Builders of robot axes, indexing tables and packing machines need an AC servo motor that turns a shaft directly and holds speed and position against changing loads. The drive stands in a cabinet some metres away. It feeds three phases, reads a resolver (7 V, 10 kHz) and stops on a contact that opens when the winding overheats. The motor hangs by its flange on an aluminium plate of 305 × 305 × 13 mm, in dust and splashes. Fitters must be able to change a damaged connector or the resolver without drawing the rotor.

It must fit these neighbours unchanged:

- Machine face, IEC 60072 FF115: 95 H7 recess for a pilot 3 mm high, and four M8 studs on a 115 mm circle. The nuts are reached from behind with an open spanner.
- Coupling: shaft end 19 j6 × 40, key 6 × 6 × 30, M6 centre thread. The hub, 40 mm across, stops on a shoulder level with the flange face.
- Cables: MIL-DTL-5015 plugs, shell size 20, insert 20-4 for power and 20-29 for signals.

| Target | Value |
|---|---|
| Torque | 3.2 N m continuous, 10 N m for 2 s |
| Speed, power | 4,500 rpm, 1,500 W |
| Drive | 230 V, 6 A continuous, 20 A peak |
| Load at mid shaft end | 630 N radial, with 315 N axial inward |
| Bearing rating life, full load and speed | 5,000 h |
| Flange run-out to shaft | 0.08 mm (IEC normal class) |
| Length behind flange face | 190 mm |
| Reach from axis, without mating plugs | 110 mm up, 65 mm to the other sides |
| Mass | 5.5 kg |
| Protection, air | IP54, up to 40 °C |
| Volume | 5,000 a year |
| Factory cost | €250 |

The designer's answer:

**What the torque asks of a short body**

At 4,500 rpm, 3.2 N m is 1,508 W. I start with a stator bore of 50 mm and a stack 50 mm long. The pull on the bore's surface is then 2T/(πD²L) = 16 kPa continuous and 51 kPa at 10 N m, which suits sintered NdFeB magnets on the rotor's surface. The length and mass limits settle most of the layout.

| Choice | Taken | Alternative | Why it loses |
|---|---|---|---|
| Winding | nine teeth, one coil each; end turns 12 mm long | distributed coils | they span about 33 mm, so their ends stand about 25 mm out; the motor grows from 169 to 195 mm, over 190 |
| Magnets | NdFeB, 3 mm thick | ferrite | a third of the flux needs about three times the stack, 150 mm |
| Connectors | box on top, receptacles facing sideways | on the rear cover | 166.5 + 24.5 = 191 mm, over 190 |
| Box position | 9 mm off centre, away from the receptacles | centred | reach 65.5 mm, over 65 |
| End castings | aluminium | cast iron | 2.7 times as heavy; about 1.6 kg more breaks the mass limit |

**Turns between two drive limits**

Each coil has 54 turns of 0.8 mm wire, and three coils in series make a phase. I estimate 5.3 A at 3.2 N m, 18 A at 10 N m and 195 V at full speed. Current falls and voltage rises with the turns. Below 49 turns the peak passes 20 A, and above 63 the voltage passes 230 V, so 54 sits inside the window.

At an estimated 1.25 Ω a phase when hot, the copper loses 3 × 5.3² × 1.25 = 105 W. Iron, magnets, bearings and seals add about 52 W. At 0.65 K/W through plate and fins, the winding reaches 40 + 157 × 0.65 = 142 °C, so all its insulation must be class F or better. A 150 °C switch sits on an end turn. From 142 °C, 2 s at 18 A add 2 × 3 × 18² × 1.25/(333 × 0.385) = 19 K. The resulting 161 °C is too hot for both the switch and class F (155 °C).

**Holding a steel stack in hot aluminium**

The heat leaves through a finned housing, and the stack is shrunk into it with 0.18 mm of interference. With the housing at 125 °C and the stack at 130 °C, the fit loses 88 × (23.4 × 105 − 12 × 110) × 10⁻⁶ = 0.10 mm. The remaining 0.08 mm, or about 0.025 mm at the limits of size, holds about 260 or 80 N m, so 10 N m needs no pin. The price is hoop stress: at most 0.18/88 × 70 GPa = 143 MPa at 20 °C and nominal size, and by a closer estimate up to 160 MPa at −20 °C. 6063-T6 may yield at 170 MPa, so this stays open.

The stack also opens the housing's two spigot bores by an estimated 0.13 mm. I therefore turn the spigots to 91.1 and 87.1 mm for bores turned to 91 and 87, which leaves 0.03 mm of play. Both bores and the stator's seat are finished in one chucking, for the run-out.

**Skew from one pressed ring**

Nine slots and six poles cog 18 times a turn, once every 20°. Four rotor rings, stepped by 5°, spread that period. A turned core would need its ribs and keyways cut one by one. One pressed ring with four keyways serves all four places, which helps the cost aim. Ribs on the ring set the magnets' pitch.

A magnet of 5.7 g pulls outward with 0.0057 × 0.0227 × 471² = 29 N at full speed. Glue and a 0.3 mm glass band hold it; alone, the band would see about 7 MPa of the hundreds it bears. The air gap outside the band is 0.5 mm.

**Thrust at the front, growth at the back**

The bearings' centres are 93.5 mm apart, and the radial load acts 39.5 mm in front of the first. The front bearing carries 630 × 133/93.5 = 896 N and the rear one 266 N.

The front bearing is a 6205. With 315 N of thrust its equivalent load is about 1,075 N, so (14,000/1,075)³ million turns make about 8,000 h. Its 25 mm bore also gives the coupling a shoulder 2.5 mm wide. A 20 mm bore would leave 0.5 mm, and the chamfer would take that.

Three cleats clamp its outer ring with about 800 N each. They go in beside the finished rotor, so they are brass, which the magnets don't pull. The rear 6203 slides in its seat against an 80 N wave spring, so the shaft can grow.

The radial load stresses the shaft most in the relief at the coupling shoulder, 18.5 mm across: 12.6 N m of bending gives 20 MPa. With 8 MPa of shear at 10 N m and a notch factor of 4, that is √(20² + 3 × 8²) × 4 = 97 MPa; C45 bears about 250 in reversed bending. At 10 N m the drive key bears with 1,053 N on 2.25 × 24 mm, or 20 MPa.

**Room for the spanner**

Behind the 10 mm flange the shield narrows to an octagon 94 mm across flats. Its flats face the studs, 10.5 mm from their centres, and leave about 27 mm of length for nuts and spanner.

**Leads that unplug**

The resolver sits behind a bulkhead, under the end cover. Its key lies in line with the rotor's, and its stator turns in a bored seat for setting zero.

The three phase leads end in a latching plug on a small power board. A second plug there serves the power receptacle. Resolver and thermal switch plug into a signal board. Slit grommets let leads come out with their plugs on. The earth lead has more slack than the phase leads, so it goes taut last.

**Pieces and processes at 5,000 a year**

| Piece | Material | Process | What it asks of the shape |
|---|---|---|---|
| Front shield | aluminium A356 | gravity die casting, turned | thick flange and hub, likely to be porous from a pressure die; neck faces sloped 1.2° for side slides |
| Finned housing | 6063-T6 | extruded, sawn, bored | one section throughout, tie-bolt holes included |
| Rear housing, box, lid | A380 | die casting; housing and box machined | 2.4 to 4 mm main walls, draft |
| End cover, rating plate | 5052-H32 | stamped | flat |
| Shaft | C45 | turned, milled, ground | keyways in one line, reliefs for the wheel |
| Laminations | M400-50A | stamped | 0.5 mm sheet, 100 a motor |
| End insulators | PPS-GF40 | injection moulded | hollow arms |
| Rotor rings | sintered steel | pressed, sintered, reamed | constant section |
| Balance plates | brass C260 | stamped, reamed | plain rings |
| Liners, wedges, separators | PET, as class F film-and-fleece laminate | die-cut; liners and separators folded | constant thickness |
| Bearing retainers | brass C360 | turned | round |
| Resolver cleats | 11SMnPb30 | turned, zinc plated | round |
| Gaskets | foam (silicone sponge) | die-cut | hard stops in the castings |
| Boards | FR4 | two layers | flat |

Bearings, magnets, resolver, receptacles, plugs, keys, seals and screws are bought.

**Order of assembly**

1. Stack, insulate, wind and varnish the stator. Drop the housing over it at 200 °C.
2. Press the rotor together, band and balance it, then add the bearings.
3. Put the rotor in the shield and fit the retainers. Lower the stator over it, then the rear housing, with the winding's plugs passing a window in the bulkhead.
4. Tighten four M5 tie bolts, with sealing washers under their heads.
5. Fit the resolver, lock the rotor with direct current, set zero and tighten the cleats.
6. Fit box, boards, receptacles, lid and cover. Paint the closed motor.

**Check**

| Target | Verdict |
|---|---|
| Torque, speed, power | calculated; to be tested. 10 N m straight from full load is open: it needs better cooling, or a duty cycle still to be asked of the buyer |
| Drive | 195 V, 5.3 A, 18 A estimated; to be tested |
| Shaft loads | met: 97 MPa in the shaft's notch against about 250; 315 N of thrust against 2,400 N of clamp, and 7 MPa on the front circlip's groove |
| Bearing life | met by rating, about 8,000 h; grease life at 100 to 120 °C to be tested |
| Run-out 0.08 | missed at the limits of size: 0.076 mm of play in each spigot can tilt the face by 0.076/93.5 × 105 = 0.085 mm; needs closer fits, then to be tested |
| Length | met: 169.3 mm with screw heads |
| Reach | met: 98.9 mm up, 56.5 mm sideways at most |
| Mass | met on estimate: 4.7 kg |
| IP54 | to be tested |
| 40 °C air | 142 °C winding estimated, against 155; to be tested |
| Interfaces | met: pilot 95 h7 × 3, 9 mm holes on 115 mm, shaft end 19 j6 × 40, 47 mm of room for the hub, inserts 20-4 and 20-29 |
| Connector and resolver changes | met; a new resolver must be set to zero again |
| 5,000 a year | tooling chosen for it; winding and assembly times still to be worked out |
| €250 | not costed, which must be done before release; one-coil teeth, extrusion, die castings and the common rotor ring serve it |

Three more weak spots stay open. The shaft end relies on the front bearing's own seal; a seat for a 25 × 47 lip seal is there but empty, which saves friction; the seal must go in if the IP54 test finds dust or water inside. The small signal plugs are rated to 105 °C, and I estimate up to 102 °C in the box when the switch opens: too close, so they and their sockets need a higher rating. The shrink fit keeps the housing under permanent stress; creep and the peaks at its holes must be worked out, and the fit or wall changed to suit.

design.py (build123d, millimetres) builds the pieces and their assembly, and ends with product, the parts list, where each made piece names the folder of its shop programs. Its other words: bodies: what moves as one, the first standing still; joins: how the copies of a body hold; joints: a tree, each at 0 in the pose drawn; flexible: thin and springy; cables: drawn only; order: each copy with the way it comes from, and how far; show: about six seconds of the product at work; stands: false if it is held, hung or bolted down; mounted: what a wall, door or bench holds; in_place: wound, tied or threaded where it sits; yearly: how many are made in a year; spec: the ratings, loads, sizes and flows of such a product; drives: what moves each axis; tools: tool points with their payload; tolerances: datums, sizes and fits that matter, by piece. Part 1 of 3:

FILE: design.py
"""Brushless AC servo motor: 105 flange, 3.2 N m, 4,500 rpm, resolver feedback.

Pieces that lie on the shaft's axis are built along z, with z = 0 in the flange's face and y up.
"""
import math
from functools import cache

from build123d import *


# Die castings: the shield is poured by gravity, as its solid flange is too thick for a pressure die; the others are cast under pressure
STOCK, SHIELD_STOCK = 0.5, 1.1
DRAFT_OUT, DRAFT_IN, DRAFT_POCKET = 1.5, 2, 3
CAST_R = 1.5
LEAD_IN = 0.5

# Outline that the shield's plate, the housings and the cover share
HALF_WIDTH, HALF_HEIGHT = 54.5, 53
ARM_HALF, LEDGE = 36.6, 34
FACET = 55                                  # from the axis to the 45 degree corner faces
AXIS_HEIGHT = HALF_HEIGHT

# Flange: IEC 60072 FF115
FLANGE_W, FLANGE_R, FLANGE_T = 105, 11, 10
BOLT_CIRCLE, BOLT_HOLE = 115, 9
PILOT_D, PILOT_H = 95, 3
POCKET_D, POCKET_FLOOR = 87, 5
HUB_D = 60.5
SEAL_SEAT_D, SEAL_SEAT_FLOOR = 47, 7        # for a DIN 3760 lip seal 25 x 47, not fitted
SHAFT_OPENING = 26
RIBS, RIB_T, RIB_TOP = 8, 3.4, -1.5
EJECTOR_D, EJECTOR_CIRCLE, EJECTOR_ANGLE, EJECTOR_DEPTH = 6, 73, 8.5, 0.3

# Neck and plate of the shield
NECK_AF = 94
SLIDE_DRAFT = 1.2
PLATE_FRONT, PLATE_BACK = 37, 44.3
SEAT_D, SEAT_PAD_D = 96, 8
WEB_BACK = 14                               # thick enough to feed flange and neck from the hub
RISER_PAD_D, RISER_CIRCLE = 24, 113         # on the raw casting only
HUB_RELIEF_D, HUB_RELIEF = 44, 9.5

# Finned housing
HOUSING_FRONT, HOUSING_BACK = 45.5, 108
BARREL_D = 96
LAND_W = 9.6
FIN_PITCH, FIN_TIP, FIN_TAPER = 9, 1.4, 2.5
SIDE_FIN_PITCH = 8.3
BEAD_Y, BEAD_Z = 43.5, 36.6
EXTRUDED_BORE = 85.5

# Spigots, O-rings, tie bolts and dowels
FRONT_BORE, STATOR_SEAT, REAR_BORE = 91, 88, 87
FRONT_SPIGOT_L, REAR_SPIGOT_L = 6, 5.5      # both end 0.5 short of the stator
SPIGOT_PLAY, SPIGOT_WALL = 0.03, 3          # the play once the stator is shrunk in
BORE_GROWTH = 0.13                          # so far the stator opens the housing's bores, which are drawn as turned
FRONT_SPIGOT_D, REAR_SPIGOT_D = [bore + BORE_GROWTH - SPIGOT_PLAY for bore in (FRONT_BORE, REAR_BORE)]
FRONT_ROOM, REAR_ROOM = FRONT_BORE - 2 * SPIGOT_WALL, REAR_BORE - 2 * SPIGOT_WALL
CORD = 1.5
O_GROOVE_W, O_GROOVE_DEPTH, O_GROOVE_AT = 2.1, 1.1, 1.8
TIE_CIRCLE, TIE_D, TIE_L, TIE_HOLE, TIE_BOSS_D = 100, 5, 75, 5.6, 10
DOWEL_D, DOWEL_L, DOWEL_Y, DOWEL_HOLE, DOWEL_SEAT = 3, 8, -49, 3.4, 4.5       # the housing's holes move outward with its bores
DOWEL_FIT, DOWEL_BOSS_D = 0.01, 8           # m6
REAM_STOCK, REAM_ROOM = 0.2, 0.6

# Rear housing and end cover
REAR_END = 163.5
REAR_DRAFT, REAR_CORE_DRAFT = 0.8, 1.2
REAR_LEDGE, REAR_FACET = 33.5, 58.2
REAR_WALL, FACET_WALL = 3, 2.4
TIE_SEAT = 112
BULKHEAD_FRONT, BULKHEAD_BACK = 121, 124.5
CUP_D, REAR_HUB_D, REAR_HUB_FRONT = 87, 47, 106.5
SPRING_LAND_D = 32
WINDOW_R, WINDOW_W, WINDOW_ARC = 34.1, 10, 30       # passes the winding's plugs
BOX_RIB_W, BOX_RIB_H = 8, 7
COVER_T, COVER_INSET = 2, 0.5
COVER_SCREW_X, COVER_SCREW_Y = 49.2, 28.5
COVER_BOSS_D = 9
RATING_W, RATING_H, RATING_T = 60, 36, 0.5

# Foam gaskets, squeezed by a third: cast collars and feet stand through them and take the screws' load
GASKET_T, GASKET_GAP, GASKET_WEB = 1.5, 1, 4
STOP_D, FOOT_D = 5, 8

# Bearings: bore, outside, width, outside of the inner ring
FRONT_BEARING, REAR_BEARING = (25, 52, 15, 33.6), (17, 40, 12, 24.4)
FRONT_BEARING_AT, REAR_BEARING_AT = 12, 107
BEARING_FIT, FLOAT_PLAY = 0.01, 0.02        # journals k5; the rear ring slides in its seat
CLAMP_GAP = 0.2                             # under retainer and cleats, so that they bear on what they hold
HUB_BACK = FRONT_BEARING_AT + FRONT_BEARING[2]
HUB_FACE = HUB_BACK - CLAMP_GAP
SPRING_FRONT = REAR_BEARING_AT + REAR_BEARING[2]
RETAINER_D, RETAINER_T, RETAINER_CIRCLE, RETAINER_BOSS_D = 16, 4, 62, 11
RETAINER_PILOT_D, RETAINER_PILOT_L, RETAINER_SEAT_D = 6.3, 1.5, 6.5
RETAINER_SWERVE = 2.2                       # so far outward a retainer passes the rotor
SPRING_GRIP = 0.06                          # the split spring is wider than its bore, and clings in it
SPRING_D, SPRING_BORE = REAR_BEARING[1] + FLOAT_PLAY + SPRING_GRIP, 34
SPRING_T, SPRING_WAVES, SPRING_PRESS = 0.5, 3, 0.2
# DIN 471 circlips: groove, groove's width, thickness, widest section
FRONT_CLIP, REAR_CLIP = (23.9, 1.3, 1.2, 3), (16.2, 1.1, 1, 2.3)

# Stator: 9 teeth, each needle-wound with 54 turns of 0.8 wire; three coils in series to a phase, in star
STACK_FRONT, SHEET_T, SHEETS = 52, 0.5, 100
STACK_L = SHEETS * SHEET_T
STACK_BACK = STACK_FRONT + STACK_L
# With the housing at 125 C and the stack at 130, where the thermal switch opens, 0.08 of the fit is left and holds 260 N m (0.025 and 80 at the limits of size).
# The housing's hoop stress is 120 MPa at 20 C, and 160 at the most at -20 C.
SHRINK_FIT = 0.18
STATOR_D, STATOR_BORE = STATOR_SEAT + SHRINK_FIT, 50
SLOTS, TOOTH_W, SLOT_MOUTH, SLOT_FOOT, SLOT_BOTTOM = 9, 8.5, 3, 26.5, 37.2
SLOT_FOOT_R, SLOT_BOTTOM_R = 0.6, 1
SLOT_HALF_ANGLE = 180 / SLOTS
SLOT_ANGLES = [90 + k * 360 / SLOTS for k in range(SLOTS)]
COIL_ANGLES = [a - SLOT_HALF_ANGLE for a in SLOT_ANGLES]
FILM_T, CUFF = 0.25, 3
WEDGE_T, WEDGE_W = 0.5, 9.4                 # it laps each flange of the liner by 3.2
COIL_FOOT, COIL_BEND_R = 27.4, 1.5
ARM_H = CUFF + COIL_BEND_R
INSULATOR_D, INSULATOR_BORE, INSULATOR_WALL, INSULATOR_DRAFT = 79.2, 50.6, 1.4, 0.7
HORN_H, END_TURN_L = 9, 12
ARM_POCKET_AT, ARM_POCKET_L, ARM_WALL = 32, 9, 2
PEG_R, PEG_HOLE, PEG_D, PEG_L = 38.4, 2, 1.9, 2
SWITCH_L, SWITCH_W, SWITCH_H, SWITCH_R, SWITCH_COIL = 9, 4, 3, 31, 2

# Rotor: 6 poles in 4 rings, stepped through one period of the cogging
# The spigots' play, run-out, bearing play and the stack's bore leave 0.38 of the air gap.
AIR_GAP, BAND_T, MAGNET_T, GLUE_LINE = 0.5, 0.3, 3, 0.05
POLES, MAGNET_ARC, MAGNET_RINGS, MAGNET_END_PLAY = 6, 52, 4, 0.15
CORE_L, SKEW_STEP = STACK_L / MAGNET_RINGS, 360 / math.lcm(SLOTS, POLES) / MAGNET_RINGS
MAGNET_L, MAGNET_R = CORE_L - 2 * MAGNET_END_PLAY, STATOR_BORE / 2 - AIR_GAP - BAND_T - MAGNET_T
ROTOR_D, ROTOR_BORE, CORE_FIT = 2 * (MAGNET_R - GLUE_LINE), 24, 0.03
CORE_RIB_W, CORE_RIB_H = 2.8, 0.8           # a magnet has 0.08 of play to each rib
CORE_KEYWAYS = [pole * 360 / POLES + ring * SKEW_STEP for ring, pole in enumerate((0, 2, 3, 5))]
BALANCE_D, BALANCE_BORE, BALANCE_T = 48, 23.97, 3       # 0.06 tight, and 0.04 when warm

# Resolver, size 21, and its cleats
RESOLVER_AT, RESOLVER_L, RESOLVER_RIM = 126, 24, 12
RESOLVER_D, RESOLVER_SHELL_D, RESOLVER_BORE, RESOLVER_GAP = 52.4, 46, 31, 0.4
RESOLVER_RING_D, RESOLVER_RING_BACK, RESOLVER_PLAY = 56, 134, 0.04
RESOLVER_HUB_D = 22
CLEAT_D, CLEAT_T, CLEAT_BODY_D, CLEAT_CHAMFER = 12, 2, 7, 0.2
CLEAT_SCREW_R, CLEAT_PAD_D = 30, 8
CLEAT_DROP = RESOLVER_AT + RESOLVER_RIM - RESOLVER_RING_BACK - CLAMP_GAP

# Shaft end: IEC 60072 19 j6 x 40, key DIN 6885 A 6 x 6 x 30, centre hole DIN 332 D M6
SHAFT_D, SHAFT_L, SHAFT_CHAMFER = 19, 40, 1
SHAFT_LIMITS = [-0.004, 0.009]
KEY_W, KEY_L, KEY_SET_BACK = 6, 30, 1.5
END_THREAD, END_THREAD_L, END_DRILL_L, END_SINK_D = 6, 16, 21, 9.6
COLLAR_D, TAIL_D = 31, 12.7
TAIL_THREAD, TAIL_PITCH, TAIL_RELIEF_D, TAIL_END = 8, 1, 6.6, 162
RELIEF_W, RELIEF_DEPTH = 2, 0.25            # where the wheel runs out
TAIL_CENTRE_D = 3
CORE_FRONT = STACK_FRONT - BALANCE_T
TAIL_STEP = RESOLVER_AT + RESOLVER_L - RELIEF_W

# Keys, DIN 6885 A: width, length, middle, the shaft's diameter there, keyway's depth. They lie in one line, which indexes the resolver to the magnets.
DRIVE_KEY = (KEY_W, KEY_L, KEY_SET_BACK + KEY_L / 2 - SHAFT_L, SHAFT_D, 3.5)
CORE_KEY = (5, STACK_L, STACK_FRONT + STACK_L / 2, ROTOR_BORE, 3)
RESOLVER_KEY = (3, 12, RESOLVER_AT + RESOLVER_L / 2, TAIL_D, 1.8)
KEYS = [DRIVE_KEY, CORE_KEY, RESOLVER_KEY]
KEY_FIT, KEY_PLAY, KEY_HEADROOM = 0.03, 0.04, 0.3       # P9 in the shaft; loose in the hubs

# Terminal box and lid: built upright, about the middle of the box's underside
BOX_W, BOX_H, BOX_R, BOX_DRAFT = 80, 39, 2, 0.6
BOX_X, BOX_Y, BOX_Z = 118.5, -9, HALF_HEIGHT + GASKET_GAP
BOX_WALL, PLUG_WALL, BOX_FLOOR, BOX_CORE_DRAFT = 3, 4, 3, 1.5
PLUG_PAD_T, PLUG_PAD_W = 8, 17              # keeps the receptacles' inner screw holes blind
LID_T, LID_EDGE_R, LID_RECESS_D, LID_RECESS_DEPTH = 4.5, 0.8, 6.5, 2.4
LID_SCREWS = [(x, y) for x in (-35.3, 35.3) for y in (-35.3, 29.5)]
LID_BOSS_D = 8.6
LID_SKIN, LID_LIP_W, LID_LIP_H, LID_LIP_PLAY = 2.5, 1.8, 2.5, 0.4
LID_LIP_X = 2 * (LID_SCREWS[-1][0] - LID_LIP_PLAY) - LID_BOSS_D
LID_LIP_Y, LID_LIP_AT = BOX_W - BOX_WALL - PLUG_PAD_T - 2 * LID_LIP_PLAY, (BOX_WALL - PLUG_PAD_T) / 2
BOX_SCREWS = [(x, y) for x in (117, 142) for y in (-17, 17)]        # on the motor
POWER_WAY, SIGNAL_WAY, WAY_D = 130, 146, 13                         # on the motor
POWER_WAY_STRETCH = 12                                              # oblong, to pass the winding's plug
GROMMET_BORE, GROMMET_HOLE, GROMMET_D = 6, 11, 14
GROMMET_LIP, GROMMET_BARB = 1.5, 0.7
GROMMET_SLEEVE, GROMMET_SLIT = 6, 0.2
BOX_GASKET_FRONT, BOX_GASKET_BACK, BOX_GASKET_W = 109.5, 157, 54
POST_D, POST_H = 7, 10
EARTH_AT, EARTH_POST_D = (-1.5, 9), 9

# Receptacles: MIL-DTL-5015 MS3102, shell size 20, 1 1/4-18 UNEF
PLUG_PITCH, PLUG_Z = 40, BOX_H / 2
PLUG_FLANGE, PLUG_FLANGE_T, PLUG_FLANGE_R, PLUG_HOLES = 38.1, 3.2, 3.5, 29.4
PLUG_THREAD_D, PLUG_THREAD_PITCH, PLUG_THREADS, PLUG_L = 31.75, 25.4 / 18, 11, 24.5
PLUG_NECK_D = 29.5
PLUG_GASKET_T = 1.2                         # solid rubber, squeezed by a sixth
PLUG_BORE, PLUG_BORE_DEPTH = 27, 14.5
PLUG_TAIL_D, PLUG_TAIL_L, PLUG_CUP_L = 28.6, 7, 5
PLUG_HOLE, PLUG_HOLE_DEPTH = 29.5, 13
# Insert 20-4 of MIL-STD-1651, seen on its pins with the key up: A to D run clockwise from the upper right
POWER_PINS = {pin: (4.5 * x, 4.5 * y) for pin, x, y in (("A", 1, 1), ("B", 1, -1), ("C", -1, -1), ("D", -1, 1))}

# Signal board with Molex Mini-SPOX sockets (poles, middle of the row)
BOARD_L, BOARD_W, BOARD_T, BOARD_R, BOARD_SCREW_PITCH = 52, 22, 1.6, 2, 44
BOARD_AT = (0, -23.5)
SPOX_PITCH, SPOX_H, SPOX_MATED_H, SPOX_DRILL, SPOX_GRIP = 2.5, 6, 9.8, 0.85, 0.06
SPOX_W, SPOX_PLUG_W, SPOX_OFFSET = 4.9, 3.7, 0.65       # the bodies lie beside their pins' row
HARNESS_SOCKET, RESOLVER_SOCKET, THERMAL_SOCKET = (9, (0, 6)), (7, (-4, -6)), (2, (13, -6))

# Power board with two Mega-Fit sockets, whose rows lie along y
POWER_BOARD_L, POWER_BOARD_W, POWER_BOARD_AT, POWER_SCREW_PITCH, POWER_POST_H = 32, 26, (-19.5, 4), 26, 6
SUPPLY_SOCKET_X, WINDING_SOCKET_X = -7, 7
PHASE_PITCH, PHASE_DRILL, PHASE_PIN_L = 5.7, 1.8, 3.5
PHASES = ["V", "U", "W"]                    # along a socket's row
PHASE_PLUG_L, PHASE_PLUG_W, PHASE_PLUG_KEY, PHASE_MATED_H = 17.5, 6.8, 1.5, 19
PHASE_SOCKET_H, PHASE_SOCKET_FLOOR, PHASE_SOCKET_WALL, PHASE_PLAY = 13, 3, 0.8, 0.05
LATCH_W, LATCH_T, LATCH_BARB, LATCH_AT, LATCH_RAMP = 4, 0.9, 0.5, 9, 1.5

# Earth lug, and DIN 6797 A toothed washers (outside, bore, thickness)
LUG_T, LUG_D, LUG_L, LUG_BARREL_Z = 0.8, 8, 14, 1.8
M3_WASHER, M4_WASHER, WASHER_TEETH = (6, 3.2, 0.4), (8, 4.3, 0.5), 8

# Leads
PHASE_D, LINK_D, SENSOR_D, RESOLVER_CABLE_D, HARNESS_D, BEND_RATIO = 2, 1.2, 1.1, 3.4, 4, 3.3
LOOP_Z, LOOP_STEP, EARTH_LOOP_Z = 37.4, 2.2, 32     # heights of the leads' loops in the box
LINK_R, COIL_START_R = 37, 30.5

# The tie bolts' bonded seals (outside, bore, thickness) and the tail's nut
TIE_SEAL = (9, 5.7, 1)
NUT_AF, NUT_H, NUT_FLANGE_D, NUT_FLANGE_T = 13, 8, 17.9, 1.2

# ISO 273 clearance holes, and the full thread of blind holes
CLEAR = {3: 3.4, 4: 4.5}
PITCH = {3: 0.5, 4: 0.7, 5: 0.8, 6: 1}
RETAINER_THREAD_L, COVER_THREAD_L, CLEAT_THREAD_L = 9, 7.5, 7.5
LID_THREAD_L, PLUG_THREAD_L, POST_THREAD_L, EARTH_THREAD_L = 7.5, 6.2, 5.5, 6


def tan(degrees):
    return math.tan(math.radians(degrees))


def polar(radius, degrees):
    return radius * math.cos(math.radians(degrees)), radius * math.sin(math.radians(degrees))


TIE_BOLTS = [polar(TIE_CIRCLE / 2, 45 + 90 * k) for k in range(4)]
FLANGE_HOLES = [polar(BOLT_CIRCLE / 2, 45 + 90 * k) for k in range(4)]
RISER_PADS = [polar(RISER_CIRCLE / 2, 45 + 90 * k) for k in range(4)]
THIRDS = [30 + 120 * k for k in range(3)]
RETAINER_SCREWS = [polar(RETAINER_CIRCLE / 2, a) for a in THIRDS]
CLEAT_SCREWS = [polar(CLEAT_SCREW_R, a) for a in THIRDS]
COVER_SCREWS = [(sx * COVER_SCREW_X, sy * COVER_SCREW_Y) for sx, sy in ((1, 1), (-1, 1), (-1, -1), (1, -1))]
PLUG_SCREWS = [(sx * PLUG_HOLES / 2, sy * PLUG_HOLES / 2) for sx, sy in ((1, 1), (-1, 1), (-1, -1), (1, -1))]
PLUGS = [-PLUG_PITCH / 2, PLUG_PITCH / 2]
BOX_FLOOR_HOLES = [(x - BOX_X, y - BOX_Y) for x, y in BOX_SCREWS]
GROMMETS = [(x - BOX_X, -BOX_Y) for x in (POWER_WAY, SIGNAL_WAY)]
BOARD_POSTS = [(BOARD_AT[0] + s * BOARD_SCREW_PITCH / 2, BOARD_AT[1]) for s in (-1, 1)]
POWER_POSTS = [(POWER_BOARD_AT[0], POWER_BOARD_AT[1] + s * POWER_SCREW_PITCH / 2) for s in (-1, 1)]
POST_TOP, POWER_POST_TOP = BOX_FLOOR + POST_H, BOX_FLOOR + POWER_POST_H
PHASE_ROW = [k * PHASE_PITCH for k in (-1, 0, 1)]
COVER_FRONT, LID_SEAT = REAR_END + GASKET_GAP, BOX_H + GASKET_GAP
PLUG_FACE = Plane((0, BOX_W / 2, PLUG_Z), x_dir=(-1, 0, 0), z_dir=(0, 1, 0))
REAR_TOP = Plane((0, HALF_HEIGHT, 0), x_dir=(0, 0, 1), z_dir=(0, 1, 0))
LOW = (Align.CENTER, Align.CENTER, Align.MIN)
HIGH = (Align.CENTER, Align.CENTER, Align.MAX)


# Sketches that several pieces use

def level(z):
    return Plane.XY.offset(z)


def outline(corners, plane=Plane.XY):
    """A polygon; a corner (x, y, r) is rounded."""
    with BuildSketch(plane) as sketch:
        Polygon(*[c[:2] for c in corners], align=None)
        for r in sorted({c[2] for c in corners if len(c) == 3}):
            fillet([v for v in sketch.vertices() if any(c[2:] == (r,) and math.dist(c[:2], (v.X, v.Y)) < 1e-6 for c in corners)], r)
    return sketch.sketch


def half_section(corners):
    """The section (radius, z) of something round."""
    return outline(corners, Plane.XZ)


def four_ways(quarter):
    """A quarter's corners, mirrored about both axes."""
    half = quarter + [(-x, y, *r) for x, y, *r in reversed(quarter)]
    return half + [(-x, -y, *r) for x, y, *r in half]


def body_corners(ledge, facet, inset=0, rise=0, r=CAST_R):
    """The motor's cross-section, with its notched corners; rise lifts the top face."""
    w, h, arm, ledge, reach = HALF_WIDTH - inset, HALF_HEIGHT - inset, ARM_HALF - inset, ledge - inset, facet * math.sqrt(2)
    corners = four_ways([(w, ledge, r), (reach - ledge, ledge, r), (arm, reach - arm, r), (arm, h, r)])
    return [(x, y + rise * (y == h), r) for x, y, r in corners]


def blind_thread(d, length):
    """A tapped blind hole below z = 0: the thread, its run-out and the drill's point."""
    core, depth = (d - PITCH[d]) / 2, length + 1.5 * PITCH[d]
    with BuildPart() as hole:
        revolve(half_section([(0, 0), (0, -depth - core * tan(20)), (core, -depth), (core, -length), (d / 2, -length), (d / 2, 0)]), Axis.Z)
    return hole.part


def dowel_hole():
    """A reamed blind hole below z = 0, drilled a little deeper."""
    r, core, depth = DOWEL_D / 2, (DOWEL_D - REAM_STOCK) / 2, DOWEL_SEAT + REAM_ROOM
    with BuildPart() as hole:
        revolve(half_section([(0, 0), (0, -depth - core * tan(20)), (core, -depth), (core, -DOWEL_SEAT), (r, -DOWEL_SEAT), (r, 0)]), Axis.Z)
    return hole.part


def spigot_cut(seat, bore, d, length, way):
    """What is turned off round a spigot that stands on the face at seat; way: 1 rearward, -1 forward."""
    r, root, far = d / 2, bore / 2 - O_GROOVE_DEPTH, FLANGE_W
    steps = [(far, 0), (r, 0), (r, O_GROOVE_AT), (root, O_GROOVE_AT), (root, O_GROOVE_AT + O_GROOVE_W), (r, O_GROOVE_AT + O_GROOVE_W),
             (r, length - LEAD_IN), (r - LEAD_IN, length), (r - SPIGOT_WALL - 1, length), (r - SPIGOT_WALL - 1, length + 2), (far, length + 2)]
    return half_section([(radius, seat + way * z) for radius, z in steps])


# Front shield

def neck_gap(reach):
    """The room between flange and plate: both faces are cones, so that four slides draw out sideways."""
    inner, at = NECK_AF / 2 - 2, HALF_HEIGHT
    return half_section([(r, z + way * (r - at) * tan(SLIDE_DRAFT)) for r, z, way in
                         ((inner, FLANGE_T, -1), (reach, FLANGE_T, -1), (reach, PLATE_FRONT, 1), (inner, PLATE_FRONT, 1))])


@cache
def shield_casting():
    front, back = -PILOT_H - SHIELD_STOCK, HOUSING_FRONT + FRONT_SPIGOT_L + SHIELD_STOCK
    pocket_slope, room_slope = (POCKET_FLOOR - front) * tan(DRAFT_POCKET), (back - WEB_BACK) * tan(DRAFT_OUT)
    with BuildPart() as casting:
        # flange, plate and the octagonal neck between them
        with BuildSketch(level(FLANGE_T + 1)):
            RectangleRounded(FLANGE_W, FLANGE_W, FLANGE_R)
        extrude(amount=-(FLANGE_T + 1 + SHIELD_STOCK), taper=DRAFT_OUT)
        extrude(outline(body_corners(LEDGE, FACET), level(PLATE_FRONT - 1)), PLATE_BACK - PLATE_FRONT + 1, taper=DRAFT_OUT)
        fillet(casting.edges().group_by(Axis.Z)[-1], CAST_R / 2)
        revolve(neck_gap(FLANGE_W), Axis.Z, mode=Mode.SUBTRACT)
        with BuildSketch(level(FLANGE_T - 2)):
            RegularPolygon(NECK_AF / 2, 8, major_radius=False, rotation=22.5)
        extrude(amount=PLATE_FRONT - FLANGE_T + 4)
        roots = [e for e in casting.edges() if NECK_AF / 2 - 0.1 < math.hypot((e @ 0.5).X, (e @ 0.5).Y) < NECK_AF / 2 + 0.1 and FLANGE_T - 1 < (e @ 0.5).Z < PLATE_FRONT + 1]
        fillet(roots, CAST_R)
        # pilot, seat ring with its pads, and spigot
        with BuildSketch(level(-SHIELD_STOCK)):
            Circle(PILOT_D / 2 + SHIELD_STOCK)
        extrude(amount=-PILOT_H, taper=DRAFT_OUT)
        with BuildSketch(level(PLATE_BACK)):
            Circle(SEAT_D / 2)
            with Locations(*TIE_BOLTS, (0, DOWEL_Y + 1)):
                Circle(SEAT_PAD_D / 2)
        extrude(amount=HOUSING_FRONT + SHIELD_STOCK - PLATE_BACK, taper=DRAFT_POCKET)
        spigot, root = FRONT_BORE / 2 + SHIELD_STOCK, HOUSING_FRONT + SHIELD_STOCK
        revolve(half_section([(0, PLATE_BACK), (spigot + 1, PLATE_BACK), (spigot + 1, root), (spigot, root, 0.8), (spigot - FRONT_SPIGOT_L * tan(DRAFT_OUT), back), (0, back)]), Axis.Z)
        # ring pocket in the face, with its ribs and the ejectors' marks
        revolve(half_section([(HUB_D / 2, front), (POCKET_D / 2, front), (POCKET_D / 2 - pocket_slope, POCKET_FLOOR, CAST_R),
                              (HUB_D / 2 + pocket_slope, POCKET_FLOOR, CAST_R)]), Axis.Z, mode=Mode.SUBTRACT)
        foot = RIB_T / 2 + (POCKET_FLOOR - RIB_TOP) * tan(DRAFT_POCKET)
        rib = [(-RIB_T / 2, RIB_TOP, 1), (RIB_T / 2, RIB_TOP, 1), (foot, POCKET_FLOOR, 1), (foot + 2, POCKET_FLOOR),
               (foot + 2, POCKET_FLOOR + 1), (-foot - 2, POCKET_FLOOR + 1), (-foot - 2, POCKET_FLOOR), (-foot, POCKET_FLOOR, 1)]
        one_rib = extrude(outline(rib, Plane.YZ.offset(HUB_D / 2 - 1)), (POCKET_D - HUB_D) / 2 + 2, mode=Mode.PRIVATE)
        with PolarLocations(0, RIBS):
            add(one_rib)
        with BuildSketch(level(POCKET_FLOOR)):
            with Locations(*[polar(EJECTOR_CIRCLE / 2, (k + 0.5) * 360 / RIBS + s * EJECTOR_ANGLE) for k in range(RIBS) for s in (-1, 1)]):
                Circle(EJECTOR_D / 2)
        extrude(amount=EJECTOR_DEPTH, taper=10, mode=Mode.SUBTRACT)
        # room for the end turns, and the bearing's hub in it
        top = HUB_FACE + SHIELD_STOCK
        revolve(half_section([(0, back), (0, top), (HUB_D / 2, top), (HUB_D / 2 + (top - WEB_BACK) * tan(DRAFT_IN), WEB_BACK, CAST_R),
                              (FRONT_ROOM / 2 - room_slope, WEB_BACK, CAST_R), (FRONT_ROOM / 2, back)]), Axis.Z, mode=Mode.SUBTRACT)
        with BuildSketch(level(WEB_BACK - 1)):
            with Locations(*RETAINER_SCREWS):
                Circle(RETAINER_BOSS_D / 2 + (top - WEB_BACK) * tan(DRAFT_IN))
        extrude(amount=top - WEB_BACK + 1, taper=DRAFT_IN)
        # the bearing's seat is cored; the hub's front is solid, and four pads stand level with it, so that one cut takes all five risers off
        seat, relief = [d / 2 - SHIELD_STOCK for d in (FRONT_BEARING[1], HUB_RELIEF_D)]
        step, shoulder = HUB_RELIEF + SHIELD_STOCK, FRONT_BEARING_AT + SHIELD_STOCK
        revolve(half_section([(0, step), (relief - (shoulder - step) * tan(DRAFT_POCKET), step, CAST_R), (relief, shoulder),
                              (seat - (top - shoulder) * tan(DRAFT_IN), shoulder, CAST_R), (seat, top), (0, top)]), Axis.Z, mode=Mode.SUBTRACT)
        with BuildSketch(level(-SHIELD_STOCK)):
            with Locations(*RISER_PADS):
                Circle(RISER_PAD_D / 2)
        extrude(amount=-PILOT_H, taper=DRAFT_POCKET)
    return casting.part


def make_front_shield():
    pilot, seal, seat, far = PILOT_D / 2, SEAL_SEAT_D / 2, FRONT_BEARING[1] / 2, FLANGE_W
    boss_reach = (RETAINER_CIRCLE + RETAINER_BOSS_D) / 2 + 1
    with BuildPart() as shield:
        add(shield_casting())
        # face, pilot, seal seat, shaft opening and bearing seat
        revolve(half_section([(0, -PILOT_H - 2), (far, -PILOT_H - 2), (far, 0), (pilot, 0), (pilot, LEAD_IN - PILOT_H), (pilot - LEAD_IN, -PILOT_H),
                              (seal + LEAD_IN, -PILOT_H), (seal, LEAD_IN - PILOT_H), (seal, SEAL_SEAT_FLOOR), (SHAFT_OPENING / 2, SEAL_SEAT_FLOOR),
                              (SHAFT_OPENING / 2, HUB_RELIEF), (HUB_RELIEF_D / 2, HUB_RELIEF), (HUB_RELIEF_D / 2, FRONT_BEARING_AT), (seat, FRONT_BEARING_AT),
                              (seat, HUB_FACE - LEAD_IN), (seat + LEAD_IN, HUB_FACE), (boss_reach, HUB_FACE), (boss_reach, HUB_FACE + 2), (0, HUB_FACE + 2)]),
                Axis.Z, mode=Mode.SUBTRACT)
        revolve(spigot_cut(HOUSING_FRONT, FRONT_BORE, FRONT_SPIGOT_D, FRONT_SPIGOT_L, 1), Axis.Z, mode=Mode.SUBTRACT)
        with Locations(*FLANGE_HOLES):
            Cylinder(BOLT_HOLE / 2, FLANGE_T + 1, align=LOW, mode=Mode.SUBTRACT)
        with Locations(level(HOUSING_FRONT)):
            with Locations(*TIE_BOLTS):
                Cylinder(TIE_D / 2, HOUSING_FRONT - PLATE_FRONT + 2 * CAST_R, align=HIGH, mode=Mode.SUBTRACT)
            with Locations((0, DOWEL_Y)):
                add(dowel_hole(), mode=Mode.SUBTRACT)
        with Locations(level(HUB_FACE)), Locations(*RETAINER_SCREWS):
            add(blind_thread(4, RETAINER_THREAD_L), mode=Mode.SUBTRACT)
            Cylinder(RETAINER_SEAT_D / 2, RETAINER_PILOT_L, align=HIGH, mode=Mode.SUBTRACT)
    return shield.part


def make_cleat(lip_d, lip_t, body_d, drop, screw):
    """A lip on z = 0, and a body below it."""
    bore, body, lip, c = CLEAR[screw] / 2, body_d / 2, lip_d / 2, CLEAT_CHAMFER
    with BuildPart() as cleat:
        revolve(half_section([(bore, -drop), (body - c, -drop), (body, c - drop), (body, 0), (lip - c, 0), (lip, c), (lip, lip_t), (bore, lip_t)]), Axis.Z)
    return cleat.part


def make_bearing_retainer():
    """One of three cleats that go in past the finished rotor, whose magnets don't pull on brass; its pilot drops into a counterbore.

    Its lip bridges from the bearing's outer ring to the far edge of its boss. At 1.5 N m a screw gives 1,900 N, of which 800 reach the ring:
    2,400 N in all, against 315 N of thrust.
    """
    return make_cleat(RETAINER_D, RETAINER_T, RETAINER_PILOT_D, RETAINER_PILOT_L, 4)


# Finned housing

def fin(at, tip, root):
    """Corners (across, outward) of a tapered fin with a round tip."""
    foot = FIN_TIP / 2 + (tip - root) * tan(FIN_TAPER)
    return [(at - foot, root), (at + foot, root), (at + FIN_TIP / 2, tip, FIN_TIP / 2 - 0.1), (at - FIN_TIP / 2, tip, FIN_TIP / 2 - 0.1)]


@cache
def housing_profile():
    reach, root = FACET * math.sqrt(2), 34
    with BuildSketch() as profile:
        # one quarter: fins, and the corner band round the tie bolt
        for k in (1, 2, 3):
            add(outline(fin(k * FIN_PITCH, HALF_HEIGHT, root)))
            add(outline([(out, across, *r) for across, out, *r in reversed(fin(k * SIDE_FIN_PITCH, HALF_WIDTH, root))]))
        tip_r, inner, lower = FIN_TIP / 2 - 0.1, ARM_HALF - FIN_TIP, LEDGE - FIN_TIP
        add(outline([(root - 4, lower - 1), (HALF_WIDTH - 13, lower - 1), (HALF_WIDTH, lower, tip_r), (HALF_WIDTH, LEDGE, tip_r), (BEAD_Y, LEDGE, 0.5),
                     (BEAD_Y, BEAD_Z, 0.8), (reach - BEAD_Z, BEAD_Z, 0.8), (ARM_HALF, reach - ARM_HALF, CAST_R), (ARM_HALF, HALF_HEIGHT, tip_r),
                     (inner, HALF_HEIGHT, tip_r), (inner - 0.7, TIE_BOLTS[0][1] + TIE_BOSS_D / 2, CAST_R), (root - 4, TIE_BOLTS[0][1] + TIE_BOSS_D / 2 - 1)]))
        mirror(about=Plane.YZ)
        mirror(about=Plane.XZ)
        RectangleRounded(LAND_W, 2 * HALF_HEIGHT, 0.6)
        RectangleRounded(2 * HALF_WIDTH, LAND_W - 1, 0.6)
        Circle(BARREL_D / 2)
        with Locations(*TIE_BOLTS):
            Circle(TIE_BOSS_D / 2)
        fillet([v for v in profile.vertices() if abs(math.hypot(v.X, v.Y) - BARREL_D / 2) < 0.01], 0.8)
        Circle(EXTRUDED_BORE / 2, mode=Mode.SUBTRACT)
        with Locations(*TIE_BOLTS):
            Circle(TIE_HOLE / 2, mode=Mode.SUBTRACT)
    return profile.sketch


def make_finned_housing():
    front, seat, rear, step = FRONT_BORE / 2, STATOR_SEAT / 2, REAR_BORE / 2, STACK_FRONT
    with BuildPart() as housing:
        with BuildSketch(level(HOUSING_FRONT)):
            add(housing_profile())
        extrude(amount=HOUSING_BACK - HOUSING_FRONT)
        # the stator goes in from the front, and stops on the step to the rear bore
        revolve(half_section([(0, HOUSING_FRONT), (front + LEAD_IN, HOUSING_FRONT), (front, HOUSING_FRONT + 2 * LEAD_IN), (front, step), (seat + LEAD_IN, step),
                              (seat, step + 2 * LEAD_IN), (seat, STACK_BACK), (rear, STACK_BACK), (rear, HOUSING_BACK - 2 * LEAD_IN), (rear + LEAD_IN, HOUSING_BACK),
                              (0, HOUSING_BACK)]), Axis.Z, mode=Mode.SUBTRACT)
        with Locations((0, DOWEL_Y, HOUSING_FRONT), (0, DOWEL_Y, HOUSING_BACK)):
            Cylinder(DOWEL_HOLE / 2, 2 * DOWEL_SEAT, mode=Mode.SUBTRACT)
    return housing.part


# Rear housing, cover and their gaskets

def rear_room():
    """The rear housing's hollow at its rim, between the cover's bosses and the ribs that take the box's screws."""
    with BuildSketch() as room:
        Polygon(*[c[:2] for c in body_corners(REAR_LEDGE, REAR_FACET - FACET_WALL, REAR_WALL)], align=None)
        with Locations(*[(x + math.copysign(COVER_BOSS_D / 2, x), y + math.copysign(COVER_BOSS_D / 2, y)) for x, y in COVER_SCREWS]):
            RectangleRounded(2 * COVER_BOSS_D - 1, 2 * COVER_BOSS_D - 1, COVER_BOSS_D / 2 - 1, mode=Mode.SUBTRACT)
        with Locations(*{(y, HALF_HEIGHT) for _, y in BOX_SCREWS}):
            RectangleRounded(BOX_RIB_W - 1, 2 * BOX_RIB_H - 1, CAST_R, mode=Mode.SUBTRACT)
        fillet(sharp_corners(room.face()), CAST_R + 0.3)
    return room.sketch


def sharp_corners(face):
    """The vertices at which a face's edges meet at an angle."""
    edges = face.edges()
    ways = lambda v: [e.tangent_at(t) for e in edges for t in (0, 1) if (e @ t - Vector(v)).length < 1e-4]
    return [v for v in face.vertices() if abs(ways(v)[0].dot(ways(v)[1])) < 0.999]


@cache
def rear_casting():
    rim, face, nose = REAR_END, HOUSING_BACK - STOCK, HOUSING_BACK - REAR_SPIGOT_L - STOCK
    ring, hub = RESOLVER_RING_BACK + STOCK, REAR_HUB_FRONT - STOCK
    with BuildPart() as casting:
        extrude(outline(body_corners(REAR_LEDGE, REAR_FACET, rise=1), level(rim)), face - rim, taper=REAR_DRAFT)
        with BuildSketch(level(rim)):
            add(rear_room())
        extrude(amount=TIE_SEAT - rim, taper=REAR_CORE_DRAFT, mode=Mode.SUBTRACT)
        fillet(casting.edges().filter_by_position(Axis.Z, TIE_SEAT - 0.1, TIE_SEAT + 0.1), 0.5)
        # the cover's collars, and the boss that keeps the dowel's hole blind
        with BuildSketch(level(rim)):
            with Locations(*COVER_SCREWS):
                Circle(STOP_D / 2)
        extrude(amount=GASKET_GAP, taper=DRAFT_POCKET)
        with BuildSketch(level(TIE_SEAT)):
            with Locations((0, DOWEL_Y + DOWEL_D / 2)):
                Circle(DOWEL_BOSS_D / 2)
        extrude(amount=REAR_WALL, taper=DRAFT_POCKET)
        # spigot, the cup over the end turns, and the resolver's ring
        revolve(half_section([(0, nose), (REAR_SPIGOT_D / 2 + STOCK / 2, nose), (REAR_SPIGOT_D / 2 + STOCK, face, 0.8), (CUP_D / 2 + 2, face), (CUP_D / 2 + 2, TIE_SEAT),
                              (CUP_D / 2 + STOCK, TIE_SEAT, 0.8), (CUP_D / 2, BULKHEAD_BACK, CAST_R),
                              (RESOLVER_RING_D / 2 + STOCK, BULKHEAD_BACK, CAST_R / 2), (RESOLVER_RING_D / 2, ring), (0, ring)]), Axis.Z)
        with BuildSketch(level(BULKHEAD_BACK - 1)):
            with Locations(*CLEAT_SCREWS):
                Circle(CLEAT_PAD_D / 2 + (ring - BULKHEAD_BACK) * tan(DRAFT_IN))
        extrude(amount=ring - BULKHEAD_BACK + 1, taper=DRAFT_IN)
        # room for the end turns, round the bearing's hub
        revolve(half_section([(0, nose), (REAR_ROOM / 2, nose), (REAR_ROOM / 2 - (BULKHEAD_FRONT - nose) * tan(DRAFT_OUT), BULKHEAD_FRONT, CAST_R / 2),
                              (REAR_HUB_D / 2 + (BULKHEAD_FRONT - hub) * tan(DRAFT_IN), BULKHEAD_FRONT, CAST_R), (REAR_HUB_D / 2, hub), (0, hub)]), Axis.Z, mode=Mode.SUBTRACT)
        # cored seats and the leads' window
        seat, land, resolver, shell = REAR_BEARING[1] / 2 - STOCK / 2, SPRING_LAND_D / 2 - STOCK / 2, RESOLVER_D / 2 - STOCK / 2, RESOLVER_SHELL_D / 2
        revolve(half_section([(0, hub), (seat, hub), (seat - STOCK, BULKHEAD_FRONT - STOCK, 1), (land, BULKHEAD_FRONT - STOCK), (land - STOCK / 2, BULKHEAD_BACK),
                              (shell - STOCK / 2, BULKHEAD_BACK, 1), (shell, RESOLVER_AT + STOCK), (resolver - STOCK, RESOLVER_AT + STOCK, 1), (resolver, ring), (0, ring)]),
                Axis.Z, mode=Mode.SUBTRACT)
        with BuildSketch(level(BULKHEAD_FRONT)):
            with BuildLine():
                arc = CenterArc((0, 0), WINDOW_R, 90 - WINDOW_ARC / 2, WINDOW_ARC)
            SlotArc(arc, WINDOW_W)
        extrude(amount=BULKHEAD_BACK - BULKHEAD_FRONT, dir=(0, 0, 1), taper=DRAFT_POCKET, mode=Mode.SUBTRACT)
    return casting.part


def cable_ways():
    with BuildSketch() as ways:
        with Locations((POWER_WAY, 0)):
            SlotCenterToCenter(POWER_WAY_STRETCH, WAY_D, rotation=90)
        with Locations((SIGNAL_WAY, 0)):
            Circle(WAY_D / 2)
    return ways.sketch


def make_rear_housing():
    seat, resolver, pads = (REAR_BEARING[1] + FLOAT_PLAY) / 2, (RESOLVER_D + RESOLVER_PLAY) / 2, CLEAT_SCREW_R + CLEAT_PAD_D / 2 + 1
    with BuildPart() as housing:
        add(rear_casting())
        revolve(spigot_cut(HOUSING_BACK, REAR_BORE, REAR_SPIGOT_D, REAR_SPIGOT_L, -1), Axis.Z, mode=Mode.SUBTRACT)
        # bearing seat, spring land, resolver seat and the cleats' pads
        revolve(half_section([(0, REAR_HUB_FRONT - 1), (REAR_HUB_D / 2 + 1, REAR_HUB_FRONT - 1), (REAR_HUB_D / 2 + 1, REAR_HUB_FRONT), (seat + LEAD_IN, REAR_HUB_FRONT),
                              (seat, REAR_HUB_FRONT + LEAD_IN), (seat, BULKHEAD_FRONT), (SPRING_LAND_D / 2, BULKHEAD_FRONT), (SPRING_LAND_D / 2, RESOLVER_AT),
                              (resolver, RESOLVER_AT), (resolver, RESOLVER_RING_BACK - LEAD_IN), (resolver + LEAD_IN, RESOLVER_RING_BACK), (pads, RESOLVER_RING_BACK),
                              (pads, REAR_END), (0, REAR_END)]), Axis.Z, mode=Mode.SUBTRACT)
        with Locations(level(HOUSING_BACK)):
            with Locations(*TIE_BOLTS):
                Cylinder(TIE_HOLE / 2, TIE_SEAT - HOUSING_BACK, align=LOW, mode=Mode.SUBTRACT)
            with Locations((0, DOWEL_Y)):
                add(dowel_hole(), rotation=(180, 0, 0), mode=Mode.SUBTRACT)
        with Locations(level(RESOLVER_RING_BACK)), Locations(*CLEAT_SCREWS):
            add(blind_thread(3, CLEAT_THREAD_L), mode=Mode.SUBTRACT)
        with Locations(level(COVER_FRONT)), Locations(*COVER_SCREWS):
            add(blind_thread(3, COVER_THREAD_L), mode=Mode.SUBTRACT)
        # the box's pad, its screws and the two cable ways
        split(bisect_by=REAR_TOP, keep=Keep.BOTTOM)
        with Locations(REAR_TOP):
            with Locations(*BOX_SCREWS):
                Cylinder(2, BOX_RIB_H + 1, align=HIGH, mode=Mode.SUBTRACT)
        with BuildSketch(REAR_TOP):
            add(cable_ways())
        extrude(amount=-2 * REAR_WALL, mode=Mode.SUBTRACT)
    return housing.part


def make_end_cover():
    with BuildPart() as cover:
        extrude(outline(body_corners(REAR_LEDGE + 1, REAR_FACET - COVER_INSET, COVER_INSET)), COVER_T)
        with Locations(*COVER_SCREWS):
            Hole(CLEAR[3] / 2)
    return cover.part


def make_cover_gasket():
    with BuildPart() as gasket:
        with BuildSketch():
            add(outline(body_corners(REAR_LEDGE, REAR_FACET)))
            with BuildSketch(mode=Mode.SUBTRACT) as window:
                Polygon(*[c[:2] for c in body_corners(REAR_LEDGE, REAR_FACET - GASKET_WEB, GASKET_WEB)], align=None)
                with Locations(*[(x + math.copysign(GASKET_WEB, x), y + math.copysign(GASKET_WEB, y)) for x, y in COVER_SCREWS]):
                    RectangleRounded(4 * GASKET_WEB + 2, 4 * GASKET_WEB + 2, GASKET_WEB, mode=Mode.SUBTRACT)
                fillet(sharp_corners(window.face()), CAST_R)
            with Locations(*COVER_SCREWS):
                Circle(STOP_D / 2, mode=Mode.SUBTRACT)
        extrude(amount=GASKET_T)
    return gasket.part


def make_rating_plate():
    with BuildPart() as plate:
        with BuildSketch():
            RectangleRounded(RATING_W, RATING_H, 2)
        extrude(amount=RATING_T)
    return plate.part


# Stator

def flank(x, inset=0):
    """Half the width of a slot that lies along x, less inset."""
    return x * tan(SLOT_HALF_ANGLE) - (TOOTH_W / 2 + inset) / math.cos(math.radians(SLOT_HALF_ANGLE))


def in_slot(x, y):
    """A place in the near half of the slot beside a tooth that lies along x."""
    return tuple(Vector(x, -y).rotate(Axis.Z, SLOT_HALF_ANGLE))[:2]


def slot_face(inset=0):
    """A slot along x with its mouth, less inset along its walls."""
    foot, bottom, mouth = SLOT_FOOT + inset, SLOT_BOTTOM - inset, SLOT_MOUTH / 2
    upper = [(STATOR_BORE / 2 - 1, mouth), (foot, mouth), (foot, flank(foot, inset), SLOT_FOOT_R - inset), (bottom, flank(bottom, inset), SLOT_BOTTOM_R - inset)]
    return outline([(x, -y, *r) for x, y, *r in upper] + upper[::-1])


def make_stator_lamination():
    """The holes take the stacking jig's pins, and then the end insulators' pegs."""
    with BuildPart() as sheet:
        with BuildSketch():
            Circle(STATOR_D / 2)
            Circle(STATOR_BORE / 2, mode=Mode.SUBTRACT)
            with PolarLocations(0, SLOTS, SLOT_ANGLES[0]):
                add(slot_face(), mode=Mode.SUBTRACT)
            with PolarLocations(PEG_R, SLOTS, COIL_ANGLES[0]):
                Circle(PEG_HOLE / 2, mode=Mode.SUBTRACT)
        extrude(amount=SHEET_T)
    return sheet.part


def arm_pockets(grow=0):
    with BuildSketch() as pockets:
        with PolarLocations(ARM_POCKET_AT, SLOTS):
            RectangleRounded(ARM_POCKET_L + 2 * grow, TOOTH_W - 2 * ARM_WALL + 2 * grow, 1)
    return pockets.sketch

def make_end_insulator():
    """It covers an end of the stack as high as the liners' cuffs. The wire turns over its arms, between the horns and the wall that shields it from the castings."""
    r, half, lean = INSULATOR_D / 2, TOOTH_W / 2, (END_TURN_L - CUFF) * tan(INSULATOR_DRAFT)
    with BuildPart() as insulator:
        with BuildSketch():
            Circle(r)
            Circle(INSULATOR_BORE / 2, mode=Mode.SUBTRACT)
            with PolarLocations(0, SLOTS, SLOT_HALF_ANGLE):
                add(slot_face(), mode=Mode.SUBTRACT)
        extrude(amount=CUFF)
        # horns on the teeth's tips, and the outer wall
        tip = [in_slot(STATOR_BORE / 2 - 1, SLOT_MOUTH / 2), in_slot(SLOT_FOOT, SLOT_MOUTH / 2), in_slot(SLOT_FOOT, flank(SLOT_FOOT)), (COIL_FOOT, half)]
        with BuildSketch(level(CUFF)):
            with PolarLocations(0, SLOTS):
                Polygon(*[(x, -y) for x, y in tip], *tip[::-1], align=None)
            Circle(INSULATOR_BORE / 2, mode=Mode.SUBTRACT)
        extrude(amount=HORN_H - CUFF, taper=INSULATOR_DRAFT)
        revolve(half_section([(r - INSULATOR_WALL, CUFF), (r, CUFF), (r - lean, END_TURN_L), (r - INSULATOR_WALL + lean, END_TURN_L)]), Axis.Z)
        # rounded arms, hollow from below
        crown = [(-half, CUFF - 1), (half, CUFF - 1), (half, ARM_H, COIL_BEND_R), (-half, ARM_H, COIL_BEND_R)]
        arm = extrude(outline(crown, Plane.YZ.offset(SLOT_FOOT)), PEG_R - SLOT_FOOT, mode=Mode.PRIVATE)
        with PolarLocations(0, SLOTS):
            add(arm)
        extrude(arm_pockets(), ARM_H - ARM_WALL, taper=DRAFT_IN, mode=Mode.SUBTRACT)
        with BuildSketch(), PolarLocations(PEG_R, 3):
            Circle(PEG_D / 2)
        extrude(amount=-PEG_L, taper=DRAFT_POCKET)
    return insulator.part


def make_slot_liner():
    """It lines the whole slot, and its flanges run under the teeth's tips as far as the mouth."""
    with BuildPart() as liner:
        with BuildSketch():
            add(slot_face())
            add(slot_face(FILM_T), mode=Mode.SUBTRACT)
        extrude(amount=STACK_L / 2 + CUFF, both=True)
    return liner.part


def make_slot_wedge():
    """It lies inside the liner, on both flanges: the way from wire to iron is over 3 mm, here as at the cuffs."""
    with BuildPart() as wedge:
        with BuildSketch():
            RectangleRounded(STACK_L + 2 * CUFF, WEDGE_W, 1)
        extrude(amount=WEDGE_T)
    return wedge.part


def make_phase_separator():
    """A folded film that fills the needle's lane between two coils, from the wedge to the slot's bottom and on past both end turns."""
    foot, bottom = SLOT_FOOT + FILM_T + WEDGE_T, SLOT_BOTTOM - FILM_T
    with BuildPart() as separator:
        with BuildSketch():
            with Locations((foot, 0)):
                SlotOverall(2 * (bottom - foot), SLOT_MOUTH)
                SlotOverall(2 * (bottom - foot - FILM_T), SLOT_MOUTH - 2 * FILM_T, mode=Mode.SUBTRACT)
            split(bisect_by=Plane.YZ.offset(foot))
        extrude(amount=STACK_L / 2 + END_TURN_L, both=True)
    return separator.part


def coil_depth(x):
    """How thick a coil lies on a tooth along x: from the liner to the needle's lane."""
    return x * tan(SLOT_HALF_ANGLE) - SLOT_MOUTH / 2 / math.cos(math.radians(SLOT_HALF_ANGLE)) - TOOTH_W / 2 - FILM_T


def make_coil():
    """One coil on a tooth along x. Its section is 49 mm2 all round, and 54 turns of 0.87 over the enamel take 41; drawn as one solid"""
    side, cuff, bottom = TOOTH_W / 2 + FILM_T, STACK_L / 2 + CUFF, SLOT_BOTTOM - FILM_T
    section = [(COIL_FOOT, side), (*in_slot(bottom, flank(bottom, FILM_T)), SLOT_BOTTOM_R - FILM_T), in_slot(bottom, SLOT_MOUTH / 2),
               (COIL_FOOT, side + coil_depth(COIL_FOOT))]
    with BuildPart() as coil:
        extrude(outline(section), cuff)
        revolve(outline(section, level(cuff)), Axis((0, side - COIL_BEND_R, cuff), (1, 0, 0)), 90)
        extrude(outline(section, Plane.XZ.shift_origin((0, 0, STACK_L / 2 + ARM_H - side))), COIL_BEND_R - side)
        mirror(about=Plane.XZ)
        mirror(about=Plane.XY)
    return coil.part


def make_thermal_switch():
    with BuildPart() as switch:
        Box(SWITCH_W, SWITCH_L, SWITCH_H, align=LOW)
        fillet(switch.edges().filter_by(Axis.Z), 1)
    return switch.part


# Rotor

def shaft_steps():
    """The shaft's lengths from its end rearward: (diameter, from, to)."""
    front, rear, core = FRONT_BEARING[0] + BEARING_FIT, REAR_BEARING[0] + BEARING_FIT, ROTOR_BORE + CORE_FIT
    return [(SHAFT_D, -SHAFT_L, 0), (front, 0, HUB_BACK), (COLLAR_D, HUB_BACK, CORE_FRONT), (core, CORE_FRONT, REAR_BEARING_AT),
            (rear, REAR_BEARING_AT, RESOLVER_AT), (TAIL_D - FLOAT_PLAY, RESOLVER_AT, TAIL_STEP), (TAIL_THREAD, TAIL_STEP, TAIL_END)]


def shaft_grooves():
    """Reliefs at the shoulders and the circlips' grooves: (diameter, from, to)."""
    steps = shaft_steps()
    return [*[(d - 2 * RELIEF_DEPTH, to - RELIEF_W, to) for d, _, to in steps[:2]],
            (steps[3][0] - 2 * RELIEF_DEPTH, CORE_FRONT, CORE_FRONT + RELIEF_W / 2),
            *[(d - 2 * RELIEF_DEPTH, start, start + RELIEF_W) for d, start, _ in steps[4:6]],
            (TAIL_RELIEF_D, TAIL_STEP, TAIL_STEP + RELIEF_W),
            (FRONT_CLIP[0], FRONT_BEARING_AT - FRONT_CLIP[1], FRONT_BEARING_AT), (REAR_CLIP[0], SPRING_FRONT, SPRING_FRONT + REAR_CLIP[1])]


def shaft_contour():
    """Corners (radius, z) from the shaft's end to its tail, each step with its lead-in."""
    corners = []
    for k, (d, start, to) in enumerate(shaft_steps()):
        c = SHAFT_CHAMFER if k == 0 else LEAD_IN + 0.2 * (d == TAIL_THREAD)
        corners += [(d / 2 - c, start), (d / 2, start + c)] if k <= 2 else [(d / 2, start)]
        corners += [(d / 2, to - c), (d / 2 - c, to)] if k >= 2 else [(d / 2, to)]
    return corners


def make_shaft():
    with BuildPart() as shaft:
        revolve(half_section([(0, -SHAFT_L), *shaft_contour(), (0, TAIL_END)]), Axis.Z)
        for d, start, to in shaft_grooves():
            revolve(half_section([(d / 2, start), (COLLAR_D, start), (COLLAR_D, to), (d / 2, to)]), Axis.Z, mode=Mode.SUBTRACT)
        for width, length, middle, d, depth in KEYS:
            with BuildSketch(Plane((0, d / 2 - depth, middle), x_dir=(0, 0, 1), z_dir=(0, 1, 0))):
                SlotOverall(length, width - KEY_FIT)
            extrude(amount=width, mode=Mode.SUBTRACT)
        # 60 degree centres in both ends, the front one tapped
        core = (END_THREAD - PITCH[END_THREAD]) / 2
        revolve(half_section([(r, z - SHAFT_L) for r, z in ((0, 0), (END_SINK_D / 2, 0), (END_THREAD / 2, (END_SINK_D - END_THREAD) / 2 / tan(30)), (END_THREAD / 2, END_THREAD_L),
                                                           (core, END_THREAD_L), (core, END_DRILL_L), (0, END_DRILL_L + core * tan(20)))]), Axis.Z, mode=Mode.SUBTRACT)
        revolve(half_section([(0, TAIL_END), (0, TAIL_END - TAIL_CENTRE_D / 2 / tan(30)), (TAIL_CENTRE_D / 2, TAIL_END)]), Axis.Z, mode=Mode.SUBTRACT)
    return shaft.part


def make_key(width, length):
    with BuildPart() as key:
        with BuildSketch():
            SlotOverall(length, width)
        extrude(amount=width)
        chamfer(key.edges().filter_by(Plane.XY), 0.25)
    return key.part


def hub_keyway(width, length, middle, d, depth):
    """The keyway of a hub for this key, along x from the axis."""
    reach, half = d / 2 - depth + width + KEY_HEADROOM, (width + KEY_PLAY) / 2
    return outline([(0, -half), (reach, -half, KEY_HEADROOM), (reach, half, KEY_HEADROOM), (0, half)])


def make_ring(outside, bore, length):
    with BuildPart() as ring:
        Cylinder(outside / 2, length, align=LOW)
        Hole(bore / 2)
    return ring.part


def core_outline():
    with BuildSketch() as core:
        Circle(ROTOR_D / 2)
        with PolarLocations(ROTOR_D / 2, POLES, 180 / POLES):
            RectangleRounded(2 * CORE_RIB_H, CORE_RIB_W, 0.3)
    return core.sketch


def core_opening(bore):
    with BuildSketch() as opening:
        Circle(bore / 2)
        for angle in CORE_KEYWAYS:
            add(hub_keyway(*CORE_KEY), rotation=angle)
    return opening.sketch


def make_rotor_core():
    """One of four rings of sintered iron. Its ribs set the magnets' pitch, and each ring takes the key in another keyway, which sets the skew."""
    with BuildPart() as core:
        with BuildSketch():
            add(core_outline())
            add(core_opening(ROTOR_BORE), mode=Mode.SUBTRACT)
        extrude(amount=CORE_L)
    return core.part


def make_balance_plate():
    return make_ring(BALANCE_D, BALANCE_BORE, BALANCE_T)


def make_magnet():
    r = MAGNET_R
    with BuildPart() as magnet:
        revolve(half_section([(r, 0), (r + MAGNET_T, 0), (r + MAGNET_T, MAGNET_L), (r, MAGNET_L)]), Axis.Z, MAGNET_ARC)
    return magnet.part


def make_rotor_band():
    """Wound in three layers, cured, and turned down to size between the shaft's centres; drawn as one ring"""
    return make_ring(STATOR_BORE - 2 * AIR_GAP, 2 * (MAGNET_R + MAGNET_T), STACK_L)


# Bearings, spring and resolver

def make_inner_ring(bore, outside, width, shoulder):
    with BuildPart() as ring:
        add(make_ring(shoulder, bore, width))
        chamfer(ring.edges().filter_by(GeomType.CIRCLE).group_by(SortBy.RADIUS)[0], 0.3)
        with Locations((0, 0, width / 2)):
            Torus((bore + outside) / 4, 0.15 * (outside - bore), mode=Mode.SUBTRACT)
    return ring.part


def make_outer_ring(bore, outside, width, shoulder):
    """With its seals, and the row of balls as one ring that runs in the inner race."""
    with BuildPart() as ring:
        add(make_ring(outside, shoulder + 0.5, width))
        chamfer(ring.edges().filter_by(GeomType.CIRCLE).group_by(SortBy.RADIUS)[-1], 0.3)
        with Locations((0, 0, width / 2)):
            Torus((bore + outside) / 4, 0.15 * (outside - bore) - 0.05)
    return ring.part


def make_circlip(groove, groove_w, thickness, section):
    with BuildPart() as clip:
        with BuildSketch():
            with Locations((0, -section / 4)):
                Circle(groove / 2 + 0.75 * section)
            lugs = [polar(groove / 2 + 0.7 * section, 90 + s * 12) for s in (-1, 1)]
            with Locations(*lugs):
                Circle(0.72 * section)
                Circle(0.3 * section, mode=Mode.SUBTRACT)
            Circle(groove / 2, mode=Mode.SUBTRACT)
            Rectangle(section / 2, groove, align=(Align.CENTER, Align.MIN), mode=Mode.SUBTRACT)
        extrude(amount=thickness)
    return clip.part


def make_wave_spring():
    """Drawn a little higher than its room, which it presses on at both ends."""
    swing = (BULKHEAD_FRONT - SPRING_FRONT + SPRING_PRESS - SPRING_T) / 2
    with BuildPart() as spring:
        for degrees in range(5, 360, 10):
            with BuildSketch(Plane.XZ.rotated((0, 0, degrees))):
                with Locations(((SPRING_D + SPRING_BORE) / 4, swing * math.sin(math.radians(SPRING_WAVES * degrees)))):
                    Rectangle((SPRING_D - SPRING_BORE) / 2, SPRING_T)
        loft()
    return spring.part


def make_resolver_stator():
    r, shell, bore = RESOLVER_D / 2, RESOLVER_SHELL_D / 2, RESOLVER_BORE / 2
    with BuildPart() as stator:
        revolve(half_section([(bore, 0), (r - LEAD_IN, 0), (r, LEAD_IN), (r, RESOLVER_RIM), (shell, RESOLVER_RIM), (shell, RESOLVER_L, 1), (bore, RESOLVER_L)]), Axis.Z)
    return stator.part


def make_resolver_rotor():
    r, hub = RESOLVER_BORE / 2 - RESOLVER_GAP, RESOLVER_HUB_D / 2
    with BuildPart() as rotor:
        revolve(half_section([(TAIL_D / 2, 0), (hub, 0), (hub, 1), (r, 1), (r, RESOLVER_L - 1), (hub, RESOLVER_L - 1), (hub, RESOLVER_L), (TAIL_D / 2, RESOLVER_L)]), Axis.Z)
        with BuildSketch():
            add(hub_keyway(*RESOLVER_KEY), rotation=90)
        extrude(amount=RESOLVER_L, mode=Mode.SUBTRACT)
    return rotor.part


def make_resolver_cleat():
    """A servo cleat: its lip lies on the resolver's rim, and its screw, with 1,000 N at 0.6 N m, tips it until the far edge of its body stands on the pad."""
    return make_cleat(CLEAT_D, CLEAT_T, CLEAT_BODY_D, CLEAT_DROP, 3)
